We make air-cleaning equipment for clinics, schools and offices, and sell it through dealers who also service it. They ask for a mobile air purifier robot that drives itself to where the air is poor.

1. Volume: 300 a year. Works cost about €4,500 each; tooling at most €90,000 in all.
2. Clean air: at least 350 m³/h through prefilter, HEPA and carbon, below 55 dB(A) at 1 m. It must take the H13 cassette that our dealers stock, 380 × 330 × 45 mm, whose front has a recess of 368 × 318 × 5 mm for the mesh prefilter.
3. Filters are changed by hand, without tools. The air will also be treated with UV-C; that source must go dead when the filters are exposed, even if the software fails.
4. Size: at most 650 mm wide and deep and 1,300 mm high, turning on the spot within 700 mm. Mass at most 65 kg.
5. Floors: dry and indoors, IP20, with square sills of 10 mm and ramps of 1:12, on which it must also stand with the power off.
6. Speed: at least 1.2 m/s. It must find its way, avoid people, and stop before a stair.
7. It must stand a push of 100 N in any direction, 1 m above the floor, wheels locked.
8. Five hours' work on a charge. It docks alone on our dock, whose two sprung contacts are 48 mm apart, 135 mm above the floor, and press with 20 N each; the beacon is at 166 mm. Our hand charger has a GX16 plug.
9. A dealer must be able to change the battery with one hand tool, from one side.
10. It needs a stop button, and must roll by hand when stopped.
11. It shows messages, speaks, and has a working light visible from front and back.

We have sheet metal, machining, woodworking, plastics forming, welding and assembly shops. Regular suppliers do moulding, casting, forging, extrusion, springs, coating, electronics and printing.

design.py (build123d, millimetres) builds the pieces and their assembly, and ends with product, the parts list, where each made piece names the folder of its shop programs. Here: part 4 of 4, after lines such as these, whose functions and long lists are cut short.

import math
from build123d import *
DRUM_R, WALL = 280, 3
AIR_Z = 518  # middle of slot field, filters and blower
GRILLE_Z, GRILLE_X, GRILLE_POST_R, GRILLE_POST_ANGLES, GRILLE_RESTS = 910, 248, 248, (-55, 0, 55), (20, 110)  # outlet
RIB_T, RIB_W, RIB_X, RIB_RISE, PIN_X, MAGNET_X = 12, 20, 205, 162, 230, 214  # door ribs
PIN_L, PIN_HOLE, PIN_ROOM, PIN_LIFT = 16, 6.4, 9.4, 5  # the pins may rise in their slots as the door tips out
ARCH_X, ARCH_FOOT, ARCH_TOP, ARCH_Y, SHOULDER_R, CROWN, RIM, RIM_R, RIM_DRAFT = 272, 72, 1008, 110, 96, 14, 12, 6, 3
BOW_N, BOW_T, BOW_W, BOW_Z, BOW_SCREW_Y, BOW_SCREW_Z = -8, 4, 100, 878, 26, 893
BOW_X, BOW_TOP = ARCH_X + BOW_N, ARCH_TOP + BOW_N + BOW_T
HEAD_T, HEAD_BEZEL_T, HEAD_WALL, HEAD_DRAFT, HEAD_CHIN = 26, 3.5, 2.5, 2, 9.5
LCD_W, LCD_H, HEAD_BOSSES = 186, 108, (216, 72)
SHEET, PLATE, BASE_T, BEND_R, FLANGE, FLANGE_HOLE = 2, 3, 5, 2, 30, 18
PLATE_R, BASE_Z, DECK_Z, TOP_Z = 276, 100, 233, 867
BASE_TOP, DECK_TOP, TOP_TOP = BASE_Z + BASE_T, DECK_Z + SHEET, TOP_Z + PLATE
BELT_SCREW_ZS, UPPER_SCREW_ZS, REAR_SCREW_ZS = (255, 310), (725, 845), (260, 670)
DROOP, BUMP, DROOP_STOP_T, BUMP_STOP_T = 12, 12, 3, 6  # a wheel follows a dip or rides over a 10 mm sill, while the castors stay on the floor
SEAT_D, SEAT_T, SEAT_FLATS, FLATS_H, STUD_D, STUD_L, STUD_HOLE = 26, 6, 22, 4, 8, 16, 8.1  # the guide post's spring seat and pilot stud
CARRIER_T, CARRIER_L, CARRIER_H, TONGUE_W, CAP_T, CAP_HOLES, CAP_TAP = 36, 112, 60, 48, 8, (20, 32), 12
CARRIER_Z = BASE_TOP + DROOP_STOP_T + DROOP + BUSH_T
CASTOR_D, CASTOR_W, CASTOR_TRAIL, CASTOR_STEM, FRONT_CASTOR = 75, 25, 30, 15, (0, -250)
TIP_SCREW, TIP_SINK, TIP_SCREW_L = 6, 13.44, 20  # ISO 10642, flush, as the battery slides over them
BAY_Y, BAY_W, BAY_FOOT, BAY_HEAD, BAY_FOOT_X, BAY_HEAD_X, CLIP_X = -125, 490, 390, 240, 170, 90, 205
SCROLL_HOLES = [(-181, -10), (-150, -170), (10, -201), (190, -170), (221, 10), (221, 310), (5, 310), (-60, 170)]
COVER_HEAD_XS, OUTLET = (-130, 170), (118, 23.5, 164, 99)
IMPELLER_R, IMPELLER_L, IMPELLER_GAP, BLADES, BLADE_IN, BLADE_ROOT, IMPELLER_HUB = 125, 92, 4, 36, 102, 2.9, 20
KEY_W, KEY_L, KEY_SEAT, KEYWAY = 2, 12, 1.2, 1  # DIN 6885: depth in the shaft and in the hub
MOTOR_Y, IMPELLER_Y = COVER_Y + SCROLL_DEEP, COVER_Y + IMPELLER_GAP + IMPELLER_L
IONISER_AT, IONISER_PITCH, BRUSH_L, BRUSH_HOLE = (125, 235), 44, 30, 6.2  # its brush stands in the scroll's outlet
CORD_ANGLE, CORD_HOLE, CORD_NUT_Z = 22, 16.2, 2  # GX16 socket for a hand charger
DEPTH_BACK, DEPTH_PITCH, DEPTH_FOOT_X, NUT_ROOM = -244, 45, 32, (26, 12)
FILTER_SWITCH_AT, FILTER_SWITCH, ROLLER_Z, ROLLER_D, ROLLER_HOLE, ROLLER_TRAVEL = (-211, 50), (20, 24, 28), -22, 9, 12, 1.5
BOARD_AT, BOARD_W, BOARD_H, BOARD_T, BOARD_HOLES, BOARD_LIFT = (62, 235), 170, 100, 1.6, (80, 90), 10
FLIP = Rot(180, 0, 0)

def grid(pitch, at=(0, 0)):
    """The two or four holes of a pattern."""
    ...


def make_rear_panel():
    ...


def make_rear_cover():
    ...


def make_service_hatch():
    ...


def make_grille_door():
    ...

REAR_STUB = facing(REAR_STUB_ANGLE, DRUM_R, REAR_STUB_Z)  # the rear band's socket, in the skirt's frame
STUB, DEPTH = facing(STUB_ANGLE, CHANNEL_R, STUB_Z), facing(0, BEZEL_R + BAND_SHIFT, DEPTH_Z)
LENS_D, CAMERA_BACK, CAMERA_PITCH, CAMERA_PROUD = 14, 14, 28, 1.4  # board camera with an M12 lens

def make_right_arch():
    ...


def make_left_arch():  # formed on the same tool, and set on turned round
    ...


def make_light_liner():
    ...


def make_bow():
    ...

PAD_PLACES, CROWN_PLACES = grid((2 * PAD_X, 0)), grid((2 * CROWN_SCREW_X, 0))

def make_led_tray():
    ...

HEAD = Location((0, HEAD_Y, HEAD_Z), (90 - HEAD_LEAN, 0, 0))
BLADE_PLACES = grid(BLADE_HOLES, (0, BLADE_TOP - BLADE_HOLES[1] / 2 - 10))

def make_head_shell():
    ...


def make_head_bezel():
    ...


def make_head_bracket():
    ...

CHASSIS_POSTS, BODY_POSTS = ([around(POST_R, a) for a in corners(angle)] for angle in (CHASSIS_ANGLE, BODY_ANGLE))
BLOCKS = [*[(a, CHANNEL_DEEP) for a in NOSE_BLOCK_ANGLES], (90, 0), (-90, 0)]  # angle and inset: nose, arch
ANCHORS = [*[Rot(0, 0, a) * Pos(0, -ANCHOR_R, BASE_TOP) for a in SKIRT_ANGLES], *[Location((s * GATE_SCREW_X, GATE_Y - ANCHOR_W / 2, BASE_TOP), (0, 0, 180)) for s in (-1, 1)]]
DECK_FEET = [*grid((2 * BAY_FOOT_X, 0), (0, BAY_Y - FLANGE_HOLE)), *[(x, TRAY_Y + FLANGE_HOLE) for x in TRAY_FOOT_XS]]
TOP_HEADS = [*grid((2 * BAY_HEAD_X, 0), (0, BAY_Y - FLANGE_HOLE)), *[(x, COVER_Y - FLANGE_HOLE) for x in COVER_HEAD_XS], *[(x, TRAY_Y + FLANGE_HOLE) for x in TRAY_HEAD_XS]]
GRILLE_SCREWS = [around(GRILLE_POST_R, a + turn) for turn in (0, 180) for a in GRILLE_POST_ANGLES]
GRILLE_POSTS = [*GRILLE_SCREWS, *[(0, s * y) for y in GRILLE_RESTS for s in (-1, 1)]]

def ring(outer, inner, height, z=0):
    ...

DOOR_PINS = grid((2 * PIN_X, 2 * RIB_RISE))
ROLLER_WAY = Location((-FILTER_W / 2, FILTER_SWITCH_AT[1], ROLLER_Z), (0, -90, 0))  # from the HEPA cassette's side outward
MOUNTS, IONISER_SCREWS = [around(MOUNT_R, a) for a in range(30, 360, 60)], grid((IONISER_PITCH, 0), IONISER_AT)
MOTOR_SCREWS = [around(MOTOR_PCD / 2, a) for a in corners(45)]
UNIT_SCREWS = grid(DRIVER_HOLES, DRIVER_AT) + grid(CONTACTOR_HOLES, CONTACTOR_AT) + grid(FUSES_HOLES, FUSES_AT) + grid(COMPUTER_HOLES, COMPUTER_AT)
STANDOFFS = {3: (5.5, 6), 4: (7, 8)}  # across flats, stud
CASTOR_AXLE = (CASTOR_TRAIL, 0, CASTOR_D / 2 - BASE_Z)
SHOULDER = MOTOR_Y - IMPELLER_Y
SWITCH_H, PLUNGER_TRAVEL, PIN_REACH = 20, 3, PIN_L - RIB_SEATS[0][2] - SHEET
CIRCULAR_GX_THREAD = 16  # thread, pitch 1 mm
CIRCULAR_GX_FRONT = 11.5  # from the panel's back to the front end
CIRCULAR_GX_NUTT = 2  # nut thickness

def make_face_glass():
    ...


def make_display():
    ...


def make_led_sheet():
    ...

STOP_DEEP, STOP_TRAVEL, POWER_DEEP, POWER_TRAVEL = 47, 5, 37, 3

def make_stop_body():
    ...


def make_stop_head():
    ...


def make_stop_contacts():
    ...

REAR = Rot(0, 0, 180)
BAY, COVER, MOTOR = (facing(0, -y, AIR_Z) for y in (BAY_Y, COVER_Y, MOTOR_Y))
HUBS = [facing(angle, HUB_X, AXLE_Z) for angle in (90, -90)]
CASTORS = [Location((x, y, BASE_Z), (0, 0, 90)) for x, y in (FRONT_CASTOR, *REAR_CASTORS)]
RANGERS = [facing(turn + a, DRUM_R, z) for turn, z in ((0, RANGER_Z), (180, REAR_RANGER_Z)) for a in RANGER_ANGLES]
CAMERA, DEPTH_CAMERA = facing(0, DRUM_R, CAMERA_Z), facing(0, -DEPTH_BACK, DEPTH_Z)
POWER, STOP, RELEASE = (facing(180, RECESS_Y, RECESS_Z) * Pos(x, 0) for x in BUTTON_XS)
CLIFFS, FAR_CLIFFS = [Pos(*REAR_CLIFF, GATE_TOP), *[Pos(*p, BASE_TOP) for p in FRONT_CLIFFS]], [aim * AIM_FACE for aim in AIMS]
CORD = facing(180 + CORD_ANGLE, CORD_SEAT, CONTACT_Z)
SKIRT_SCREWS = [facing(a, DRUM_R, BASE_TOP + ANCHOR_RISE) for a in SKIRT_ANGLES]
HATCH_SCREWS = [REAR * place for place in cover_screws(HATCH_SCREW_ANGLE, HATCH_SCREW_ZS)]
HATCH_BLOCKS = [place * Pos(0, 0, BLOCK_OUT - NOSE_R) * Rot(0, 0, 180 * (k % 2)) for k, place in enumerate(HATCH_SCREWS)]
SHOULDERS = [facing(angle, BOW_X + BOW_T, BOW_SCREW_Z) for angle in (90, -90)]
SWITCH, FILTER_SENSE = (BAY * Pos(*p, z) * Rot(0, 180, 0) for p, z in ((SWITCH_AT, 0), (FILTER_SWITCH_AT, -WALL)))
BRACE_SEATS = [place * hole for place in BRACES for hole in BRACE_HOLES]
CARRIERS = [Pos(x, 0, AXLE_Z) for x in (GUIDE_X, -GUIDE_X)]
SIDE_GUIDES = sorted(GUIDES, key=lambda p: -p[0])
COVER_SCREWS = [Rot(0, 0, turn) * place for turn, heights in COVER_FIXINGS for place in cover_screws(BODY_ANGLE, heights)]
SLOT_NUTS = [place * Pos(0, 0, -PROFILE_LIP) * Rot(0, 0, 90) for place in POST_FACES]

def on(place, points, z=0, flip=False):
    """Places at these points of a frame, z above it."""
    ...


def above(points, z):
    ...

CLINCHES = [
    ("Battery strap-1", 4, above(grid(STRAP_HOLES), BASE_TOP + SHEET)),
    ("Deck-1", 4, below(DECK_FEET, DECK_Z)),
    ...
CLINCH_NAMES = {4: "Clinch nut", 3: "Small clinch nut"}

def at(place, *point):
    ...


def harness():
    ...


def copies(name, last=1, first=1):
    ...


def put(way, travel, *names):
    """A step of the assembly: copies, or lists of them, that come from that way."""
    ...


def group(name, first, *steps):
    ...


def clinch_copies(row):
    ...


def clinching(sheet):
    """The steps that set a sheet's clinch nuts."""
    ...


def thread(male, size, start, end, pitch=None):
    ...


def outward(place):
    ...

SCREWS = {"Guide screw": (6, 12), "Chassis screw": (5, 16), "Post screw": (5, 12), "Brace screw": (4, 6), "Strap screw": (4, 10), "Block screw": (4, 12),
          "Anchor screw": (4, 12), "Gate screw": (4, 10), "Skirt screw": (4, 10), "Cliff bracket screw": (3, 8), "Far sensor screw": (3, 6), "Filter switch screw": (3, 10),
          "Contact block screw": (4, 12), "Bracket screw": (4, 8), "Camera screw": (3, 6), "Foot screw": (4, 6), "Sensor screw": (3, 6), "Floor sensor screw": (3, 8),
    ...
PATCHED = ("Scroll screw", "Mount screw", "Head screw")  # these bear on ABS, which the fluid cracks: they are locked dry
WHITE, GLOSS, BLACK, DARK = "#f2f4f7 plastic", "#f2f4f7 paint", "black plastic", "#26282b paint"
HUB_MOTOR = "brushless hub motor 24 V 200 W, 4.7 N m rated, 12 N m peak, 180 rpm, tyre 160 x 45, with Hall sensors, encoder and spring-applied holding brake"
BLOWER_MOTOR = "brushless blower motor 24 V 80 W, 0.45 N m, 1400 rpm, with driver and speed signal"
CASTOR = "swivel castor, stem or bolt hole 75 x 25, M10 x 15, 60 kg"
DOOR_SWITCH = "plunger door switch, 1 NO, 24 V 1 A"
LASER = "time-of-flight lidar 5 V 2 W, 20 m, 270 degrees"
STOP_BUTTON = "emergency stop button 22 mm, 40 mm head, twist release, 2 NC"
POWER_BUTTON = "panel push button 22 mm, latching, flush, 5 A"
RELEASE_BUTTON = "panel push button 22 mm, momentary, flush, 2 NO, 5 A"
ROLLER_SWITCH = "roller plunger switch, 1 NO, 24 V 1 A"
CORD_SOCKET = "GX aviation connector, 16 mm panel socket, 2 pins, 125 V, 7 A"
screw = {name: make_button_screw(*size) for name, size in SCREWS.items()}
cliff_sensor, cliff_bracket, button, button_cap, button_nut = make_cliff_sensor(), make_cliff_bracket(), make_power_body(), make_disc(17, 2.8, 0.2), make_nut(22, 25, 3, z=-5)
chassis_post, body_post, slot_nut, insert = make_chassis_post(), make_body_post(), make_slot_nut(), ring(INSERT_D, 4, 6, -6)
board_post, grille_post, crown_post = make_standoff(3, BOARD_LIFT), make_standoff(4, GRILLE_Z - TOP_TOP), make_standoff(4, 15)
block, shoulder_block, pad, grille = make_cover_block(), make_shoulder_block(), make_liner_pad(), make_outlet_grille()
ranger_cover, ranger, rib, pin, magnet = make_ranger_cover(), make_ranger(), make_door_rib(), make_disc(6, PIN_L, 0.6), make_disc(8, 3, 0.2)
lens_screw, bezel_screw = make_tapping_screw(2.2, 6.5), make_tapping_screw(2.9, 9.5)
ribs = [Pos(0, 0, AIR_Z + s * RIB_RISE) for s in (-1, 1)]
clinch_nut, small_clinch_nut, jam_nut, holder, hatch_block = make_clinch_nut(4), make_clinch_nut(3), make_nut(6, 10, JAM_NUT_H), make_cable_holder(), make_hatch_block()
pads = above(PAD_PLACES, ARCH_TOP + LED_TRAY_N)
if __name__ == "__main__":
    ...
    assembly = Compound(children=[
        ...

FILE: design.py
        *[place * lens_screw for place in on(CAMERA, grid((CAMERA_PITCH, 0)), -CAMERA_BACK - BOARD_T, True)],  # Face camera screw
        REAR * make_rear_cover(),  # Rear cover-1
        *[place * hatch_block for place in HATCH_BLOCKS],  # Hatch block
        *[place * insert for place in HATCH_BLOCKS],  # Hatch insert
        REAR * make_service_hatch(),  # Service hatch-1
        *[place * screw["Hatch screw"] for place in HATCH_SCREWS],  # Hatch screw
        REAR * make_rear_panel(),  # Rear panel-1
        STOP * make_stop_body(),  # Stop button body-1
        STOP * make_stop_head(),  # Stop button head-1
        STOP * Pos(0, 0, 2 - WALL) * ring(29, 22, 6, -8),  # Stop button nut-1
        STOP * make_stop_contacts(),  # Stop button contacts-1
        POWER * button,  # Power button body-1
        POWER * Pos(0, 0, -0.3) * button_cap,  # Power button cap-1
        POWER * Pos(0, 0, 2 - WALL) * button_nut,  # Power button nut-1
        RELEASE * button,  # Release button body-1
        RELEASE * Pos(0, 0, -0.3) * button_cap,  # Release button cap-1
        RELEASE * Pos(0, 0, 2 - WALL) * button_nut,  # Release button nut-1
        *[place * screw["Cover screw"] for place in COVER_SCREWS],  # Cover screw
        Pos() * make_grille_door(),  # Grille door-1
        *[place * rib for place in ribs],  # Door rib
        *[place * pin for place in on(BAY, DOOR_PINS, -PIN_REACH)],  # Door pin
        *[place * magnet for place in on(BAY, grid((2 * MAGNET_X, 2 * RIB_RISE)), SHEET)],  # Door magnet
        Pos() * make_bow(),  # Bow-1
        *[p * screw["Bow screw"] for place in SHOULDERS for p in on(place, grid((2 * BOW_SCREW_Y, 0)))],  # Bow screw
        Pos() * make_led_tray(),  # LED tray-1
        Pos() * make_led_sheet(),  # LED sheet-1
        Pos() * make_light_liner(),  # Light liner-1
        *[place * pad for place in pads],  # Liner pad
        *[place * insert for place in pads],  # Pad insert
        *[place * screw["Pad screw"] for place in above(PAD_PLACES, BOW_TOP)],  # Pad screw
        *[place * crown_post for place in above(CROWN_PLACES, BOW_TOP)],  # Crown standoff
        Pos() * make_right_arch(),  # Right arch-1
        REAR * make_left_arch(),  # Left arch-1
        *[place * shoulder_block for place in SHOULDERS],  # Shoulder block
        *[place * FLIP * insert for place in SHOULDERS],  # Shoulder insert
        *[place * Pos(0, 0, -BOW_T - PLATE) * FLIP * screw["Shoulder screw"] for place in SHOULDERS],  # Shoulder screw
        *[place * screw["Crown screw"] for place in above(CROWN_PLACES, ARCH_TOP + CROWN)],  # Crown screw
        Pos(0, 0, BOW_TOP) * make_head_bracket(),  # Head bracket-1
        HEAD * make_head_shell(),  # Head shell-1
        *[place * screw["Head screw"] for place in on(HEAD, BLADE_PLACES, -HEAD_T, True)],  # Head screw
        HEAD * make_head_bezel(),  # Head bezel-1
        HEAD * make_face_glass(),  # Face glass-1
        HEAD * make_display(),  # Display-1
        *[place * bezel_screw for place in on(HEAD, grid(HEAD_BOSSES), -HEAD_T, True)],  # Bezel screw
    ])

    def made(folder, material, finish):
        return {"folder": folder, "material": material, "finish": finish}

    def bought(name, material, finish, grams, *threads):
        return {"bought": name, "material": material, "finish": finish, "grams": grams, **({"threads": list(threads)} if threads else {})}

    def standoff(size, length, grams):
        flats, stud = STANDOFFS[size]
        return bought(f"male-female hexagon standoff M{size} x {length} + {stud}, {flats} across flats, brass", "brass", "brass", grams,
                      thread(True, size, (0, 0, 0), (0, 0, -stud)), thread(False, size, (0, 0, length), (0, 0, length - stud)))

    def push_button(job, name):
        return {f"{job} button body": bought(name, "stainless steel 304", "stainless steel", 29, thread(True, 22, (0, 0, 0), (0, 0, -16), 1)),
                f"{job} button cap": bought(name, "stainless steel 304", "stainless steel", 5),
                f"{job} button nut": bought(name, "nickel brass", "nickel", 5, thread(False, 22, (0, 0, -5), (0, 0, -2), 1))}

    def pairs(first, second, count, how):
        return [[a, b, how] for a, b in zip(copies(first, count), copies(second, count))]

    def motor_parts(k, names, rings):
        return [*[f"{name}-{k}" for name in names], *copies(rings, 2 * k, 2 * k - 1)]

    def stator_parts(k):
        return motor_parts(k, ("Hub axle", "Hub stator", "Hub winding", "Hub encoder", "Hub brake"), "Hub bearing inner ring")

    def rotor_parts(k):
        return motor_parts(k, ("Hub rotor", "Hub shell", "Hub cover", "Hub brake disc", "Tyre"), "Hub bearing outer ring")

    def two(name, k):
        return copies(name, 2 * k, 2 * k - 1)

    def wheel_unit(k):
        return group(f"wheel unit {k}", [f"Wheel carrier-{k}"], put(ABOVE, 15, two("Upper bush", k)), put(BELOW, 60, two("Lower bush", k)),
                     put(BELOW, 30, stator_parts(k), rotor_parts(k)), put(BELOW, 20, f"Axle cap-{k}"), put(BELOW, 25, copies("Cap screw", 4 * k, 4 * k - 3)))

    def sprung_post(k):
        return [group(f"post {k}", [f"Guide post-{k}"], put(BELOW, 145, f"Spring-{k}"), put(BELOW, 105, f"Bump stop-{k}")),
                put(ABOVE, 110, f"@post {k}"), put(BELOW, 20, f"Guide nut-{k}")]

    def side_frame(k):
        """Two body posts with their nuts set to height, and the brace between them."""
        way, posts = (RIGHT, LEFT)[k - 1], [f"Body post-{n}" for n, (x, _) in enumerate(BODY_POSTS, 1) if (x > 0) == (k == 1)]
        steps = []
        for post_name, y in zip(posts, (-1, 1)):
            nuts = [(place.position.Z, n) for n, place in enumerate(SLOT_NUTS, 1) if place.position.X * way[0] > 0 and place.position.Y * y > 0]
            screws = [n for n, place in enumerate(BRACE_SEATS, 1) if place.position.X * way[0] > 0 and place.position.Y * y > 0]
            inward = outward(BRACE_SEATS[screws[0] - 1])
            steps += [group(post_name, [post_name], put(ABOVE, 640, [f"Slot nut-{n}" for _, n in sorted(nuts)])),
                      put(-inward, 20, f"@{post_name}"), put(inward, 15, [f"Brace screw-{n}" for n in screws])]
        return group(f"side frame {k}", [f"Side brace-{k}"], *steps)

    def rangers(first):
        return [put(-outward(RANGERS[k - 1]), 20, f"{name}-{k}") for k in range(first, first + 3) for name in ("Ranger cover", "Ranger")]

    def far_cliff(k):
        way = outward(FAR_CLIFFS[k - 1])
        return group(f"far cliff {k}", [f"Cliff bracket-{k}"], put(way, 15, f"Far cliff sensor-{k}"), put(way, 15, two("Far sensor screw", k)))

    def cover_screwing(first, count):
        return [put(outward(COVER_SCREWS[k - 1]), 15, copies("Cover screw", k + count - 1, k)) for k in (first, first + count)]

    def arch_side(k, name, way):
        return [group(name, [f"{name}-1"], put(BELOW, 45, f"Cover block-{4 + k}"), put(BELOW, 45, f"Block insert-{4 + k}"),
                      put(-Vector(way), 30, f"Shoulder block-{k}"), put(-Vector(way), 20, f"Shoulder insert-{k}")), put(way, 320, f"@{name}")]

    def under_arch(k, names):
        return {"put": names, "path": [[(-1) ** k * 90, 0, 0], [0, 0, 45], [0, -DRUM_R - 50, 0]]}

    ABOVE, BELOW, AHEAD, BEHIND, RIGHT, LEFT = (0, 0, 1), (0, 0, -1), (0, -1, 0), (0, 1, 0), (1, 0, 0), (-1, 0, 0)
    SIDES, CASTOR_NAMES = {1: "right", 2: "left"}, {1: "front", 2: "rear left", 3: "rear right"}
    DOOR = ["Grille door-1", *copies("Door rib", 2), *copies("Door pin", 4), *copies("Door magnet", 4)]

    product = {
        "name": "Mobile air purifier robot",
        "yearly": 300,
        "pieces": {
            "Upper panel": made("upper_panel", "ABS", WHITE),
            "Rear panel": made("rear_panel", "ABS", WHITE),
            "Rear cover": made("rear_cover", "ABS", GLOSS),
            "Service hatch": made("service_hatch", "ABS", GLOSS),
            "Hatch block": made("hatch_block", "ABS", WHITE),
            "Grille door": made("grille_door", "ABS", GLOSS),
            "Door rib": made("door_rib", "ABS", BLACK),
            "Belt panel": made("belt_panel", "ABS", GLOSS),
            "Rear skirt": made("rear_skirt", "ABS", GLOSS),
            "Outlet grille": made("outlet_grille", "aluminium 5052-H32", "white paint"),
            "Nose cover": made("nose_cover", "ABS", WHITE),
            "Nose band": made("nose_band", "foam", "#d9dce0 plastic"),
            "Depth bezel": made("depth_bezel", "ABS", WHITE),
            "Depth window": made("depth_window", "acrylic", BLACK),  # an infrared-passing grade
            "Camera bezel": made("camera_bezel", "ABS", BLACK),
            "Ranger cover": made("ranger_cover", "ABS", WHITE),
            "Cover block": made("cover_block", "ABS", WHITE),
            "Shoulder block": made("shoulder_block", "ABS", WHITE),
            "Right arch": made("right_arch", "ABS", WHITE),
            "Left arch": made("left_arch", "ABS", WHITE),
            "Light liner": made("light_liner", "PC", "#35e3fb plastic"),
            "Liner pad": made("liner_pad", "PC", "clear"),
            "LED tray": made("led_tray", "aluminium 5052-H32", "aluminium"),
            "Bow": made("bow", "mild steel S235", "white paint"),
            "Head shell": made("head_shell", "ABS", WHITE),
            "Head bezel": made("head_bezel", "ABS", WHITE),
            "Head bracket": made("head_bracket", "mild steel S235", "white paint"),
            "Base plate": made("base_plate", "structural steel S355", DARK),
            "Anti-tip foot": made("tip_foot", "aluminium 6061-T6", "black anodised aluminium"),
            "Deck": made("deck", "steel DC01", DARK),
            "Top plate": made("top_plate", "aluminium 5052-H32", DARK),
            "Chassis post": made("chassis_post", "aluminium 6063-T6", "aluminium"),
            "Body post": made("body_post", "aluminium 6063-T6", "aluminium"),
            "Side brace": made("side_brace", "aluminium 5052-H32", "aluminium"),
            "Guide post": made("guide_post", "stainless steel 303", "stainless steel"),
            "Wheel carrier": made("wheel_carrier", "aluminium 6061-T6", "black anodised aluminium"),
            "Axle cap": made("axle_cap", "mild steel S235", "zinc steel"),
            "Spring": made("spring", "spring steel", "zinc steel"),
            "Battery strap": made("battery_strap", "aluminium 5052-H32", "aluminium"),
            "Battery gate": made("battery_gate", "galvanised steel DX51D", "zinc steel"),
            "Anchor block": made("anchor_block", "aluminium 6061-T6", "aluminium"),
            "Cliff bracket": made("cliff_bracket", "galvanised steel DX51D", "zinc steel"),
            "Camera bracket": made("camera_bracket", "galvanised steel DX51D", "zinc steel"),
            "Contact block": made("contact_block", "acetal (POM)", BLACK),
            "Charging contact": made("charging_contact", "brass C360", "nickel"),
            "Bay frame": made("bay_frame", "steel DC01", DARK),
            "Filter clip": made("filter_clip", "stainless steel 304", "stainless steel"),
            "Filter case": made("filter_case", "ABS", BLACK),
            "Scroll cover": made("scroll_cover", "aluminium 5052-H32", "aluminium"),
            "Scroll": made("scroll", "ABS", BLACK),
            "Motor plate": made("motor_plate", "aluminium 5052-H32", "aluminium"),
            "Impeller": made("impeller", "PP-GF30", "#d8d5cc plastic"),
            "Impeller hub": made("impeller_hub", "brass C360", "brass"),
            "Control tray": made("control_tray", "aluminium 5052-H32", "aluminium"),
            "Power board": made("power_board", "FR4", "green"),
            **{name: {"bought": f"ISO7380 M{size}x{length}" + (" with nylon patch" if name in PATCHED else "")} for name, (size, length) in SCREWS.items()},
            **{name: {"bought": "INSERT M4x6"} for name in ("Block insert", "Hatch insert", "Pad insert", "Shoulder insert")},
            **{name: {"bought": f"CLINCH M{size}"} for size, name in CLINCH_NAMES.items()},
            "Jam nut": {"bought": "ISO4032 M6"},
            "Anti-tip screw": {"bought": f"ISO10642 M{TIP_SCREW}x{TIP_SCREW_L}"},
            "Cap screw": {"bought": "ISO4762 M5x16"},
            "Face camera screw": {"bought": "TAPPING 2.2x6.5"},
            "Bezel screw": {"bought": "TAPPING 2.9x9.5"},
            "Contact nut": {"bought": "ISO7040 M6"},
            "Guide nut": {"bought": f"ISO7040 M{STUD_D}"},
            "Impeller nut": {"bought": "ISO7040 M6"},
            "Impeller washer": {"bought": "ISO7089 M6"},
            "Impeller key": bought(f"parallel key DIN 6885 A {KEY_W} x {KEY_W} x {KEY_L}", "steel C45", "steel", 0.4),
            "Door pin": {"bought": f"ISO2338 6x{PIN_L}"},
            "Door magnet": {"bought": "MAGNET 8x3"},
            "Board standoff": standoff(3, BOARD_LIFT, 2.2),
            "Grille standoff": standoff(4, GRILLE_Z - TOP_TOP, 14.4),
            "Crown standoff": standoff(4, 15, 5.4),
            "Slot nut": bought("T-slot nut for profile 20, slot 6, M4, with sprung ball", "mild steel", "zinc steel", 3, thread(False, 4, (0, 0, 1.3), (0, 0, -3.1))),
            "Thumb screw": bought("knurled thumb screw M4 x 12, with collar, head 16 x 9.5", "stainless steel 303", "stainless steel", 8.8, thread(True, 4, (0, 0, 0), (0, 0, -12))),
            "Grommet": bought("quick-fit rubber grommet for a 30 mm hole, 30 x 24, 2 mm panel", "rubber", "black rubber", 4.2),
            "Small grommet": bought("quick-fit rubber grommet for a 12 mm hole, 12 x 8, 3 mm panel", "rubber", "black rubber", 1),
            "Lamp grommet": bought("sealing rubber grommet for a 12 mm hole and a 4 mm cable, 2 mm panel", "rubber", "black rubber", 1),
            "Cable holder": bought("self-adhesive cable stand-off, 30 mm high, for a 7 mm cable", "PA6", BLACK, 2),
            "Battery pad": bought("self-adhesive foam strip 180 x 20 x 3", "foam", "black rubber", 2),
            "Ring terminal": bought("insulated ring lug for an M6 stud, 2.5 mm2", "copper, tinned", "tin", 1.2),
            **{name: bought("flanged plain bush 12 x 14 x 12, flange 20, plastic", "filled pa6 with solid lubricant", "dark grey plastic", 0.9) for name in ("Upper bush", "Lower bush")},
            "Bump stop": bought("rubber washer 18 x 12 x 6, 55 Shore A", "rubber", "black rubber", 1),
            "Droop stop": bought("rubber washer 18 x 12 x 3, 70 Shore A", "rubber", "black rubber", 0.5),
            "Castor head": bought(CASTOR, "zinc steel", "blackened steel", 57, thread(True, 10, (0, 0, 0), (0, 0, CASTOR_STEM))),
            "Castor fork": bought(CASTOR, "zinc steel", "blackened steel", 118),
            "Castor wheel": bought(CASTOR, "rubber", "black rubber", 101),
            "Castor nut": bought("serrated flange nut M10, class 8, zinc plated, DIN 6923", "steel, class 8", "zinc steel", 13, thread(False, 10, (0, 0, 0), (0, 0, 10))),
            "Hub axle": bought(HUB_MOTOR, "alloy steel 42CrMo4", "blackened steel", 140),
            "Hub stator": bought(HUB_MOTOR, "electrical steel", "steel", 1050),
            "Hub winding": bought(HUB_MOTOR, "copper", "copper", 420),
            "Hub encoder": bought(HUB_MOTOR, "FR4", "green", 12),
            "Hub brake": bought(HUB_MOTOR, "steel", "zinc steel", 220),
            "Hub brake disc": bought(HUB_MOTOR, "steel", "steel", 45),
            "Hub bearing inner ring": bought(HUB_MOTOR, "bearing steel 100Cr6", "steel", 13),
            "Hub bearing outer ring": bought(HUB_MOTOR, "bearing steel 100Cr6", "steel", 26),
            "Hub rotor": bought(HUB_MOTOR, "neodymium magnets", "nickel", 190),
            "Hub shell": bought(HUB_MOTOR, "aluminium A380", "#e4e6ea paint", 430),
            "Hub cover": bought(HUB_MOTOR, "aluminium A380", DARK, 130),
            "Tyre": bought(HUB_MOTOR, "rubber", "black rubber", 290),
            "Blower motor": bought(BLOWER_MOTOR, "steel", "zinc steel", 950, *[thread(False, 4, (x, y, 0), (x, y, -8)) for x, y in MOTOR_SCREWS]),
            "Blower shaft": bought(BLOWER_MOTOR, "steel C45", "steel", 190, thread(True, 6, (0, 0, SHOULDER + IMPELLER_HUB - 1), (0, 0, SHOULDER + IMPELLER_HUB + 11))),
            "Prefilter": bought("washable mesh prefilter 367 x 317 x 5", "PP", "#3a3d42 plastic", 130),
            "HEPA filter": bought("pleated HEPA H13 filter cassette 380 x 330 x 45", "paper", "white paper", 650),
            "Carbon filter": bought("activated carbon honeycomb filter 380 x 326 x 15", "carbon", BLACK, 800),
            "Filter grip": bought("self-adhesive soft foam strip 200 x 12 x 4.5", "foam", "black rubber", 1),
            "Filter gasket": bought("self-adhesive foam gasket 10 x 4.5", "foam", "black rubber", 8),
            "HEPA gasket": bought("self-adhesive foam gasket 8 x 4.5", "foam", "black rubber", 7),
            "UV lamp": bought("UV-C LED bar 24 V 12 W with driver", "aluminium", "aluminium", 110),
            "Ioniser": bought("negative ion generator 24 V 1 W, potted", "ABS", BLACK, 40, *[thread(False, 3, (x, y, 0), (x, y, -6)) for x, y in grid((IONISER_PITCH, 0))]),
            "Battery": bought("LiFePO4 battery pack 25.6 V 40 Ah with handle, BMS protection, fuse, thermistor, switch input, two one-way charge ports and an unswitched 2 A outlet",
                              "ABS", "#24507f plastic", 9000),
            "Fuse block": bought("blade fuse block 32 V with 30 A and 10 A fuses", "PA6", BLACK, 140),
            "Contactor": bought("two-pole DC contactor 24 V coil, 40 A", "PA6", "grey plastic", 260),
            "Wheel driver": bought("dual hub motor driver 24 V, 2 x 15 A, 30 A peak, CAN, with two brake outputs, power-off dynamic brake and a 24 V release input for both",
                                   "aluminium", "black anodised aluminium", 420),
            "Computer": bought("fanless navigation computer 24 V 25 W, wide-range input, with display supply, USB, Wi-Fi, IMU, CAN and audio amplifier", "aluminium", "aluminium", 620),
            "Lidar head": bought(LASER, "ABS", BLACK, 90),
            "Lidar dome": bought(LASER, "PC", "#123f6b plastic", 70),
            "Depth camera": bought("stereo depth camera 5 V 3 W, USB", "aluminium", BLACK, 72, *[thread(False, 3, (x, y, 0), (x, y, 5)) for x, y in grid((DEPTH_PITCH, 0))]),
            "Face camera": bought("USB board camera 5 V 1 W with M12 lens", "FR4", "#15121c plastic", 14),
            "Ranger": bought("60 GHz radar range sensor 5 V, addressable RS-485", "ABS", BLACK, 10),
            "Cliff sensor": bought("time-of-flight cliff sensor 5 V, addressable RS-485", "ABS", BLACK, 6),
            "Far cliff sensor": bought("time-of-flight cliff sensor 5 V, range 2 m, 3 degree beam, 100 Hz, addressable RS-485", "ABS", BLACK, 6),
            "Dock receiver": bought("infrared docking receiver 5 V, addressable RS-485", "ABS", BLACK, 8),
            "Bump mat": bought("self-adhesive pressure switch mat 600 x 74 x 1.5, cut to shape, with 8k2 end resistor", "rubber", "grey rubber", 72),
            "Rear band": bought("self-adhesive foam safety edge 611 x 34 x 10 over a pressure switch strip, with 8k2 end resistor", "foam", "#d9dce0 plastic", 90),
            "Air sensor": bought("dust and gas sensor module 5 V, PM2.5 and VOC, I2C", "ABS", "#24507f plastic", 45),
            "Door switch": bought(DOOR_SWITCH, "PC", BLACK, 8),
            "Door switch plunger": bought(DOOR_SWITCH, "PA6", "white plastic", 0.2),
            "Filter switch": bought(ROLLER_SWITCH, "PC", BLACK, 14),
            "Filter switch roller": bought(ROLLER_SWITCH, "PA6", "white plastic", 0.8),
            "Charge socket shell": bought(CORD_SOCKET, "zinc alloy, nickel plated", "nickel", 9.6, thread(True, CIRCULAR_GX_THREAD, (0, 0, 0), (0, 0, CIRCULAR_GX_FRONT), 1)),
            "Charge socket insert": bought(CORD_SOCKET, "phenolic", BLACK, 1.2),
            "Charge socket pins": bought(CORD_SOCKET, "brass, silver plated", "brass", 0.91),
            "Charge socket nut": bought(CORD_SOCKET, "brass, nickel plated", "nickel", 1.4, thread(False, CIRCULAR_GX_THREAD, (0, 0, CORD_NUT_Z), (0, 0, CORD_NUT_Z + CIRCULAR_GX_NUTT), 1)),
            "Face glass": bought("cover glass 250 x 126 x 1.2, black border", "glass", "#0b0b0d plastic", 93),
            "Display": bought("8 inch LCD display 12 V 5 W with HDMI board", "steel", "steel", 230),
            "LED sheet": bought("flexible cyan LED sheet 12 V 12 W, 200 x 620, LEDs at 10 mm pitch, two feeds, self-adhesive", "copper", "#35e3fb plastic", 110),
            "Speaker": bought("voice speaker 52 mm square, 8 ohm, 5 W", "zinc steel", BLACK, 106),
            "Stop button body": bought(STOP_BUTTON, "pa6", "yellow plastic", 14, thread(True, 22, (0, 0, -13), (0, 0, -0.5), 1.5)),
            "Stop button head": bought(STOP_BUTTON, "pa6", "red plastic", 14),
            "Stop button nut": bought(STOP_BUTTON, "pa6", "grey plastic", 4, thread(False, 22, (0, 0, -8), (0, 0, -2), 1.5)),
            "Stop button contacts": bought(STOP_BUTTON, "pa6", "grey plastic", 28),
            **push_button("Power", POWER_BUTTON),
            **push_button("Release", RELEASE_BUTTON),
        },
        "bodies": {
            "frame": ["Base plate-1"],
            **{f"{side} carrier": [f"Wheel carrier-{k}", f"Axle cap-{k}", *copies("Cap screw", 4 * k, 4 * k - 3), *two("Upper bush", k), *two("Lower bush", k), *stator_parts(k)]
               for k, side in SIDES.items()},
            **{f"{side} wheel": rotor_parts(k) for k, side in SIDES.items()},
            **{f"{name} fork": [f"Castor fork-{k}"] for k, name in CASTOR_NAMES.items()},
            **{f"{name} castor": [f"Castor wheel-{k}"] for k, name in CASTOR_NAMES.items()},
            "impeller": ["Impeller-1", "Impeller hub-1", "Impeller key-1", "Blower shaft-1", "Impeller washer-1", "Impeller nut-1"],
            "door": DOOR,
            "door plunger": ["Door switch plunger-1"],
            "stop head": ["Stop button head-1"],
            "power cap": ["Power button cap-1"],
            "release cap": ["Release button cap-1"],
            "filter roller": ["Filter switch roller-1"],
        },
        "joins": [
            *[[f"{name}-{k}", f"Wheel carrier-{(k + 1) // 2}", "press"] for name in ("Upper bush", "Lower bush") for k in range(1, 5)],
            *pairs("Bump stop", "Guide post", 4, "press"), *pairs("Droop stop", "Guide post", 4, "press"),
            *pairs("Block insert", "Cover block", len(BLOCKS), "press"), *pairs("Hatch insert", "Hatch block", 4, "press"),
            *pairs("Pad insert", "Liner pad", 2, "press"), *pairs("Shoulder insert", "Shoulder block", 2, "press"),
            *[[name, sheet, "press"] for row, (sheet, _, _) in enumerate(CLINCHES) for name in clinch_copies(row)],
            ["Impeller-1", "Impeller hub-1", "overmould"], ["Charge socket insert-1", "Charge socket shell-1", "crimp"],  # the socket is sold so
            *[[name, "Rear cover-1", "glue"] for name in copies("Hatch block", 4)],
            *[[name, "Deck-1", "glue"] for name in copies("Cable holder", 2)], ["Battery pad-1", "Battery gate-1", "glue"], ["HEPA gasket-1", "HEPA filter-1", "glue"],
            ["Filter case-1", "Scroll cover-1", "glue"],  # a bead of sealant keeps unfiltered air out, and the screws hold
            *[[name, "Nose cover-1", "glue"] for name in ("Bump mat-1", *copies("Cover block", 4))],
            ["Nose band-1", "Bump mat-1", "glue"], ["Depth bezel-1", "Nose band-1", "glue"], *[[name, "Carbon filter-1", "glue"] for name in copies("Filter grip", 2)],
            *[[f"{name}-{k}", arch, "glue"] for arch, block_number, shoulder in (("Right arch-1", 5, 1), ("Left arch-1", 6, 2)) for name, k in (("Cover block", block_number), ("Shoulder block", shoulder))],
            *[[f"Ranger cover-{k}", "Belt panel-1" if k < 4 else "Rear skirt-1", "glue"] for k in range(1, 7)], *pairs("Ranger", "Ranger cover", 6, "glue"),
            *[[name, "Grille door-1", "glue"] for name in copies("Door rib", 2)],
            *[[f"{name}-{k}", f"Door rib-{2 - k % 2}", "glue"] for name in ("Door pin", "Door magnet") for k in range(1, 5)],
            *[[name, "Light liner-1", "glue"] for name in copies("Liner pad", 2)], ["LED sheet-1", "LED tray-1", "glue"],
            ["Rear band-1", "Rear skirt-1", "glue"], ["Depth window-1", "Depth bezel-1", "glue"], ["Camera bezel-1", "Upper panel-1", "glue"], ["Filter gasket-1", "Carbon filter-1", "glue"],
            *[[f"Grommet-{k}", "Deck-1" if k < 3 else "Bay frame-1", "snap"] for k in range(1, 6)], ["Small grommet-1", "Top plate-1", "snap"], ["Lamp grommet-1", "Scroll cover-1", "snap"],
            ["Face glass-1", "Head bezel-1", "glue"], ["Display-1", "Face glass-1", "glue"],
        ],
        "joints": [
            *[{"name": f"{side} suspension", "type": "slide", "on": "frame", "moves": f"{side} carrier", "at": list(CARRIERS[k - 1].position), "axis": [0, 0, 1], "range": [-DROOP, BUMP]}
              for k, side in SIDES.items()],
            *[{"name": f"{side} wheel", "type": "hinge", "on": f"{side} carrier", "moves": f"{side} wheel", "at": list(HUBS[k - 1].position), "axis": [1, 0, 0]} for k, side in SIDES.items()],
            *[{"name": f"{name} swivel", "type": "hinge", "on": "frame", "moves": f"{name} fork", "at": list(CASTORS[k - 1].position), "axis": [0, 0, 1]} for k, name in CASTOR_NAMES.items()],
            *[{"name": f"{name} castor", "type": "hinge", "on": f"{name} fork", "moves": f"{name} castor", "at": list(at(CASTORS[k - 1], *CASTOR_AXLE)), "axis": [1, 0, 0]}
              for k, name in CASTOR_NAMES.items()],
            {"name": "blower", "type": "hinge", "on": "frame", "moves": "impeller", "at": [0, IMPELLER_Y, AIR_Z], "axis": [0, -1, 0]},
            {"name": "door", "type": "slide", "on": "frame", "moves": "door", "at": [0, BAY_Y, AIR_Z], "axis": [0, -1, 0], "range": [0, 200], "loose": True},  # four magnets hold it, with 30 N
            {"name": "door switch", "type": "slide", "on": "frame", "moves": "door plunger", "at": list(SWITCH.position), "axis": [0, -1, 0], "range": [0, PLUNGER_TRAVEL], "after": {"door": 200}},
            {"name": "stop button", "type": "slide", "on": "frame", "moves": "stop head", "at": list(STOP.position), "axis": [0, -1, 0], "range": [0, STOP_TRAVEL]},
            {"name": "power button", "type": "slide", "on": "frame", "moves": "power cap", "at": list(POWER.position), "axis": [0, -1, 0], "range": [0, POWER_TRAVEL]},
            {"name": "release button", "type": "slide", "on": "frame", "moves": "release cap", "at": list(RELEASE.position), "axis": [0, -1, 0], "range": [0, POWER_TRAVEL]},
            {"name": "filter switch", "type": "slide", "on": "frame", "moves": "filter roller", "at": list((BAY * ROLLER_WAY).position), "axis": [-1, 0, 0], "range": [0, ROLLER_TRAVEL]},
        ],
        "stops": [{"joint": f"{side} suspension", "at": end, "between": [f"{bush_name}-{2 * k}", f"{stop_name}-{2 * k}"]}
                  for k, side in SIDES.items() for end, bush_name, stop_name in ((BUMP, "Upper bush", "Bump stop"), (-DROOP, "Lower bush", "Droop stop"))],

        "springs": [{"copy": f"Spring-{k}", "from": [f"{SIDES[(k + 1) // 2]} carrier", [x, y, CARRIER_Z + CARRIER_H]], "to": ["frame", [x, y, DECK_Z - SEAT_T]]} for k, (x, y) in enumerate(SIDE_GUIDES, 1)],
        "drives": [*[{"joint": f"{side} wheel", "by": [f"Hub stator-{k}", f"Hub rotor-{k}"], "rated": 4.7, "peak": 12, "speed": 1080, "brake": True} for k, side in SIDES.items()],
                   {"joint": "blower", "by": ["Blower motor-1", "Blower shaft-1"], "rated": 0.45, "peak": 0.6, "speed": 8400}],
        "rolls": {"along": [0, -1, 0], "wheels": [*[[f"{side} wheel", f"Tyre-{k}"] for k, side in SIDES.items()], *[[f"{name} castor", f"Castor wheel-{k}"] for k, name in CASTOR_NAMES.items()]]},
        # Rails. Pack: battery, 25.6 V, 40 A, charged through the two contacts or the charge socket, and switched on by the power button through the board and its BMS.
        # Drive rail: 30 A fuse, contactor, wheel driver. The frame is tied to minus at the fuse block.
        # Board rail: 10 A fuse, power board, 6.5 A at full load. Each branch has its own fuse there: computer 4 A, air rail 6.3 A, lamp and ioniser 1 A, stop loop 0.5 A,
        # 12 V for the lights 1.5 A and 5 V for the sensors 1 A (step-down converters); 3.3 V 0.2 A stays on the board. Plugs that fit each other carry the same supply.
        # Wheels: hub motors, 8 A each at 4.7 N m and 20 A at 12 N m; phases, brake, Hall sensors and encoder in one 7 mm lead to the wheel driver; CAN from the board.
        # Stop button: one NC contact lies in series with the coils of the contactor and of the air rail's relay, the other tells the controller. It cuts wheels and blower,
        # and leaves the computer running. The driver, without power, shorts the motors' phases, and their springs set the holding brakes, 3 N m each.
        # Brake release: the pack's unswitched outlet, fused at 2 A, reaches the driver's release input through the release button, by two 4 mm leads. While the button is held, it
        # lifts both brakes (1 A) and the short on the phases, with the stop button pressed or the robot off. The robot shuts down at 10% of charge, which leaves four hours of this.
        # Door switch and filter switch: their NO contacts lie in series with the relay's coil, so an open door, a missing HEPA cassette or a broken lead cuts the air rail,
        # and with it the UV lamp, whatever the controller does; one 3 mm lead runs from the board to the door switch, and one on to the filter switch.
        # Air rail: blower 24 V 3.3 A with speed set-point and speed signal, 5 mm lead; UV lamp 24 V 0.5 A, 4 mm lead; ioniser 24 V 0.05 A, twin wires.
        # The LED sheet (two feeds of 12 V 0.5 A), lamp and ioniser have switches on the board. The charging contacts are dead off the dock.
        # Sensors, 5 V, four-core leads: two chains of three radar rangers, the front one with the two far cliff sensors, and one of three cliff sensors and the dock receiver,
        # each with its own address on the board's RS-485; the air sensor alone on I2C. The bump mat and the rear band, each on twin wires and ended by 8k2 so that a broken lead shows, reach two inputs
        # of the controller. At a bump or a cliff the motors brake, and then the contactor drops. Near anything that it sees, and in reverse, the robot keeps to 0.2 m/s.
        # Computer: 24 V 1.8 A with all that it feeds, and CAN, from the board. Lidar, depth camera and face camera by USB, the display by a 6 mm HDMI and supply lead,
        # the speaker from its amplifier.
        "cables": harness(),
        "order": [
            {"put": ["Base plate-1"]},
            *[put(BELOW, 40, f"Castor head-{k}", f"Castor fork-{k}", f"Castor wheel-{k}") for k in CASTOR_NAMES], put(ABOVE, 30, copies("Castor nut", 3)),
            put(BELOW, 20, copies("Anti-tip foot", 2)), put(ABOVE, 30, copies("Anti-tip screw", 2)), put(ABOVE, 15, copies("Droop stop", 4)),
            put(ABOVE, 20, copies("Anchor block", len(ANCHORS))), put(BELOW, 20, copies("Anchor screw", len(ANCHORS))),
            *[step for k in SIDES for step in (wheel_unit(k), put(ABOVE, 140, f"@wheel unit {k}"), *sprung_post(2 * k - 1), *sprung_post(2 * k))],
            group("strap", ["Battery strap-1"], *clinching("Battery strap-1")), put(ABOVE, 140, "@strap"), put(BELOW, 20, copies("Strap screw", 4)),
            put(ABOVE, 20, copies("Cliff sensor", 3, 2)), put(ABOVE, 20, copies("Floor sensor screw", 8, 5)),
            group("depth camera", ["Camera bracket-1"], put(AHEAD, 20, "Depth camera-1"), put(BEHIND, 20, copies("Camera screw", 2))),
            put(ABOVE, 30, "@depth camera"), put(ABOVE, 50, copies("Bracket screw", 2)),
            put(ABOVE, 30, copies("Chassis post", 4)), put(BELOW, 20, copies("Chassis screw", 4)),
            *[side_frame(k) for k in SIDES],
            group("deck", ["Deck-1"], *clinching("Deck-1"), put(BELOW, 10, copies("Cable holder", 2)),
                  *[put(ABOVE, 20, f"@side frame {k}") for k in SIDES], put(BELOW, 20, copies("Post screw", 4)), put(ABOVE, 15, copies("Grommet", 2))),
            put(ABOVE, 45, "@deck"), put(ABOVE, 20, copies("Post screw", 8, 5), copies("Guide screw", 4)),
            group("blower motor", ["Motor plate-1"], *clinching("Motor plate-1"), put(BEHIND, 50, "Blower motor-1", "Blower shaft-1"), put(AHEAD, 15, copies("Motor screw", 4)),
                  put(RIGHT, 10, "Impeller key-1")),
            group("scroll cover", ["Scroll cover-1"], *clinching("Scroll cover-1"), put(AHEAD, 15, "Lamp grommet-1")),
            group("impeller", ["Impeller hub-1"], put(AHEAD, 30, "Impeller-1")),  # moulded over it
            group("blower", ["Scroll-1"], put(AHEAD, 170, "@blower motor"), put(BEHIND, 15, copies("Mount screw", len(MOUNTS))),
                  put(BEHIND, 40, "Ioniser-1"), put(AHEAD, 110, copies("Ioniser screw", 2)), put(AHEAD, 120, "@impeller"),
                  put(AHEAD, 90, "Impeller washer-1"), put(AHEAD, 90, "Impeller nut-1"), put(AHEAD, 20, "@scroll cover"), put(BEHIND, 130, copies("Scroll screw", len(SCROLL_HOLES)))),
            group("purifier", ["Bay frame-1"], *clinching("Bay frame-1"),
                  put(AHEAD, 15, copies("Grommet", 5, 3)), put(BEHIND, 20, "Door switch-1", "Door switch plunger-1"), put(BEHIND, 15, copies("Sensor screw", 8, 7)),
                  put(BEHIND, 20, "Filter case-1"), put(BEHIND, 100, copies("Case screw", 8)),
                  put(LEFT, 60, "Filter switch-1", "Filter switch roller-1"), put(BEHIND, 100, copies("Filter switch screw", 2)), put(BEHIND, 40, "@blower"), put(AHEAD, 110, copies("Case screw", 12, 9)),
                  put(AHEAD, 110, "UV lamp-1"), put(AHEAD, 110, copies("Lamp screw", 2))),
            group("tray", ["Control tray-1"], *clinching("Control tray-1")),
            put(ABOVE, 650, "@purifier"), put(BEHIND, 150, "@tray"), put(ABOVE, 20, copies("Foot screw", len(DECK_FEET))),
            put(BEHIND, 140, "Wheel driver-1", "Contactor-1", "Fuse block-1", "Computer-1"), put(BEHIND, 60, copies("Unit screw", len(UNIT_SCREWS))),
            put(BEHIND, 20, copies("Board standoff", 6)), put(BEHIND, 20, "Power board-1"), put(BEHIND, 20, copies("Board screw", 6)),
            put(ABOVE, 30, "Air sensor-1"), put(ABOVE, 30, copies("Sensor screw", 6, 5)),
            group("top", ["Top plate-1"], *clinching("Top plate-1"), put(ABOVE, 40, "Speaker-1"), put(ABOVE, 15, copies("Speaker screw", 4)),
                  put(ABOVE, 15, "Small grommet-1", copies("Grille standoff", len(GRILLE_POSTS)))),
            put(ABOVE, 40, "@top"), put(ABOVE, 20, copies("Post screw", 12, 9), copies("Top screw", len(TOP_HEADS))),
            group("depth bezel", ["Depth bezel-1"], put(BEHIND, 10, "Depth window-1")),
            group("nose", ["Nose cover-1"], put(BELOW, 60, copies("Cover block", 4)), put(BELOW, 45, copies("Block insert", 4)),
                  put(outward(STUB), 220, "Bump mat-1"), put(AHEAD, 180, "Nose band-1"), put(AHEAD, 25, "@depth bezel")),
            put(AHEAD, 200, "@nose"), put(BELOW, 45, copies("Block screw", 4)),
            put(ABOVE, 50, "Lidar head-1", "Lidar dome-1"), put(ABOVE, 30, copies("Sensor screw", 4)),
            *[step for k in SIDES for step in (far_cliff(k), put(ABOVE, 20, f"@far cliff {k}"))], put(ABOVE, 40, copies("Cliff bracket screw", 4)),
            group("belt", ["Belt panel-1"], *rangers(1)), put(AHEAD, 250, "@belt"), *cover_screwing(1, len(BELT_SCREW_ZS)),
            group("camera", ["Camera bezel-1"], put(BEHIND, 25, "Face camera-1"), put(BEHIND, 15, copies("Face camera screw", 2))),
            group("upper panel", ["Upper panel-1"], put(AHEAD, 30, "@camera")), put(AHEAD, 250, "@upper panel"), *cover_screwing(5, len(UPPER_SCREW_ZS)),
            group("rear cover", ["Rear cover-1"], *[put(way * outward(place), 15, f"{name}-{k}") for k, place in enumerate(HATCH_BLOCKS, 1) for way, name in ((-1, "Hatch block"), (1, "Hatch insert"))]),
            put(BEHIND, 250, "@rear cover"), *cover_screwing(9, len(REAR_SCREW_ZS)),
            group("rear panel", ["Rear panel-1"], put(BEHIND, 60, "Stop button body-1", "Stop button head-1", "Power button body-1", "Power button cap-1"),
                  put(BEHIND, 60, "Release button body-1", "Release button cap-1"), put(AHEAD, 45, "Stop button nut-1", "Power button nut-1", "Release button nut-1"), put(AHEAD, 20, "Stop button contacts-1")),
            put(BEHIND, 250, "@rear panel"), *cover_screwing(13, len(UPPER_SCREW_ZS)),
            group("liner", ["Light liner-1"], put(ABOVE, 25, copies("Liner pad", 2)), put(ABOVE, 15, copies("Pad insert", 2))),
            group("light", ["LED tray-1"], put(BELOW, 100, "LED sheet-1")),
            group("bow", ["Bow-1"], put(BELOW, 130, "@light"), put(BELOW, 130, "@liner"), put(ABOVE, 15, copies("Pad screw", 2), copies("Crown standoff", 2)),
                  put(ABOVE, 20, "Head bracket-1"), put(ABOVE, 20, copies("Bracket screw", 6, 3))),
            put(ABOVE, 60, "@bow"), *[put(outward(SHOULDERS[k - 1]), 15, two("Bow screw", k)) for k in SIDES],
            *arch_side(1, "Right arch", RIGHT), *arch_side(2, "Left arch", LEFT),
            put(BELOW, 45, copies("Block screw", 6, 5)), *[under_arch(k, [f"Shoulder screw-{k}"]) for k in SIDES], put(ABOVE, 15, copies("Crown screw", 2)),
            *[{"put": [f"Outlet grille-{k}"], "path": [[0, 0, 6], [0, y, 0]]} for k, y in ((1, -DRUM_R), (2, DRUM_R))], put(ABOVE, 15, copies("Grille screw", len(GRILLE_SCREWS))),
            group("face", ["Head bezel-1"], put(outward(HEAD), 10, "Face glass-1"), put(-outward(HEAD), 30, "Display-1")),
            group("head", ["Head shell-1"], put(outward(HEAD), 40, "@face"), put(-outward(HEAD), 15, copies("Bezel screw", 4))),
            put(HEAD.y_axis.direction, 125, "@head"), put(-outward(HEAD), 15, copies("Head screw", 4)),
            put(BEHIND, 60, "Service hatch-1"), *[put(outward(place), 15, f"Hatch screw-{k}") for k, place in enumerate(HATCH_SCREWS, 1)],
            # The battery goes in last, by the way that it is changed: six screws, all from behind.
            group("contacts", ["Contact block-1"], put(BEHIND, 40, copies("Charging contact", 2)), put(AHEAD, 20, copies("Jam nut", 2)),
                  put(AHEAD, 20, copies("Ring terminal", 2)), put(AHEAD, 20, copies("Contact nut", 2)), put(ABOVE, 20, "Dock receiver-1"), put(ABOVE, 20, copies("Floor sensor screw", 2))),
            group("gate", ["Battery gate-1"], put(AHEAD, 10, "Battery pad-1"), put(ABOVE, 20, "Cliff sensor-1"), put(ABOVE, 20, copies("Floor sensor screw", 4, 3)),
                  put(ABOVE, 30, "@contacts"), put(BELOW, 20, copies("Contact block screw", 2))),
            put(BEHIND, 400, "Battery-1"), {"put": ["@gate"], "path": [[0, 0, 3], [0, 200, 0]]}, put(BEHIND, 180, copies("Gate screw", 2)),
            group("skirt", ["Rear skirt-1"], put(outward(REAR * REAR_STUB), 220, "Rear band-1"), *rangers(4), put(-outward(CORD), 20, "Charge socket shell-1", "Charge socket insert-1", "Charge socket pins-1"),
                  put(outward(CORD), 15, "Charge socket nut-1")),
            put(BEHIND, 220, "@skirt"), *[put(outward(place), 15, f"Skirt screw-{k}") for k, place in enumerate(SKIRT_SCREWS, 1)],
            group("carbon filter", ["Carbon filter-1"], put(BEHIND, 10, "Filter gasket-1"), put(ABOVE, 10, "Filter grip-1"), put(BELOW, 10, "Filter grip-2")),
            group("HEPA filter", ["HEPA filter-1"], put(BEHIND, 10, "HEPA gasket-1")),
            *[put(AHEAD, 240, name) for name in ("@carbon filter", "@HEPA filter", "Prefilter-1")], put(AHEAD, 30, copies("Filter clip", 2)), put(AHEAD, 20, copies("Thumb screw", 2)),
            group("door", DOOR[:1], put(BEHIND, 170, copies("Door rib", 2)), put(BEHIND, 20, copies("Door pin", 4), copies("Door magnet", 4))), put(AHEAD, 200, "@door"),
        ],
        "show": [
            {"light": True, "seconds": 0.5},
            {"move": {"roll": 500, "blower": 720}, "seconds": 1.8},
            {"move": {f"{name} swivel": 180 for name in CASTOR_NAMES.values()}, "seconds": 0.7},
            {"move": {"roll": 200, "blower": 1440}, "seconds": 1.4},
            {"move": {"blower": 3600}, "seconds": 1.5, "steady": True},
        ],
        "spec": {"grams": 53000, "size": [2 * (ARCH_X + CROWN), None, 1145], "volts": 25.6, "watts": 170, "ip": 20, "run_hours": 5,
                 "flows": [{"of": "air", "in": [0, -250, AIR_Z], "out": [*OUTLET[:2], TOP_TOP + 15]}]},
    }
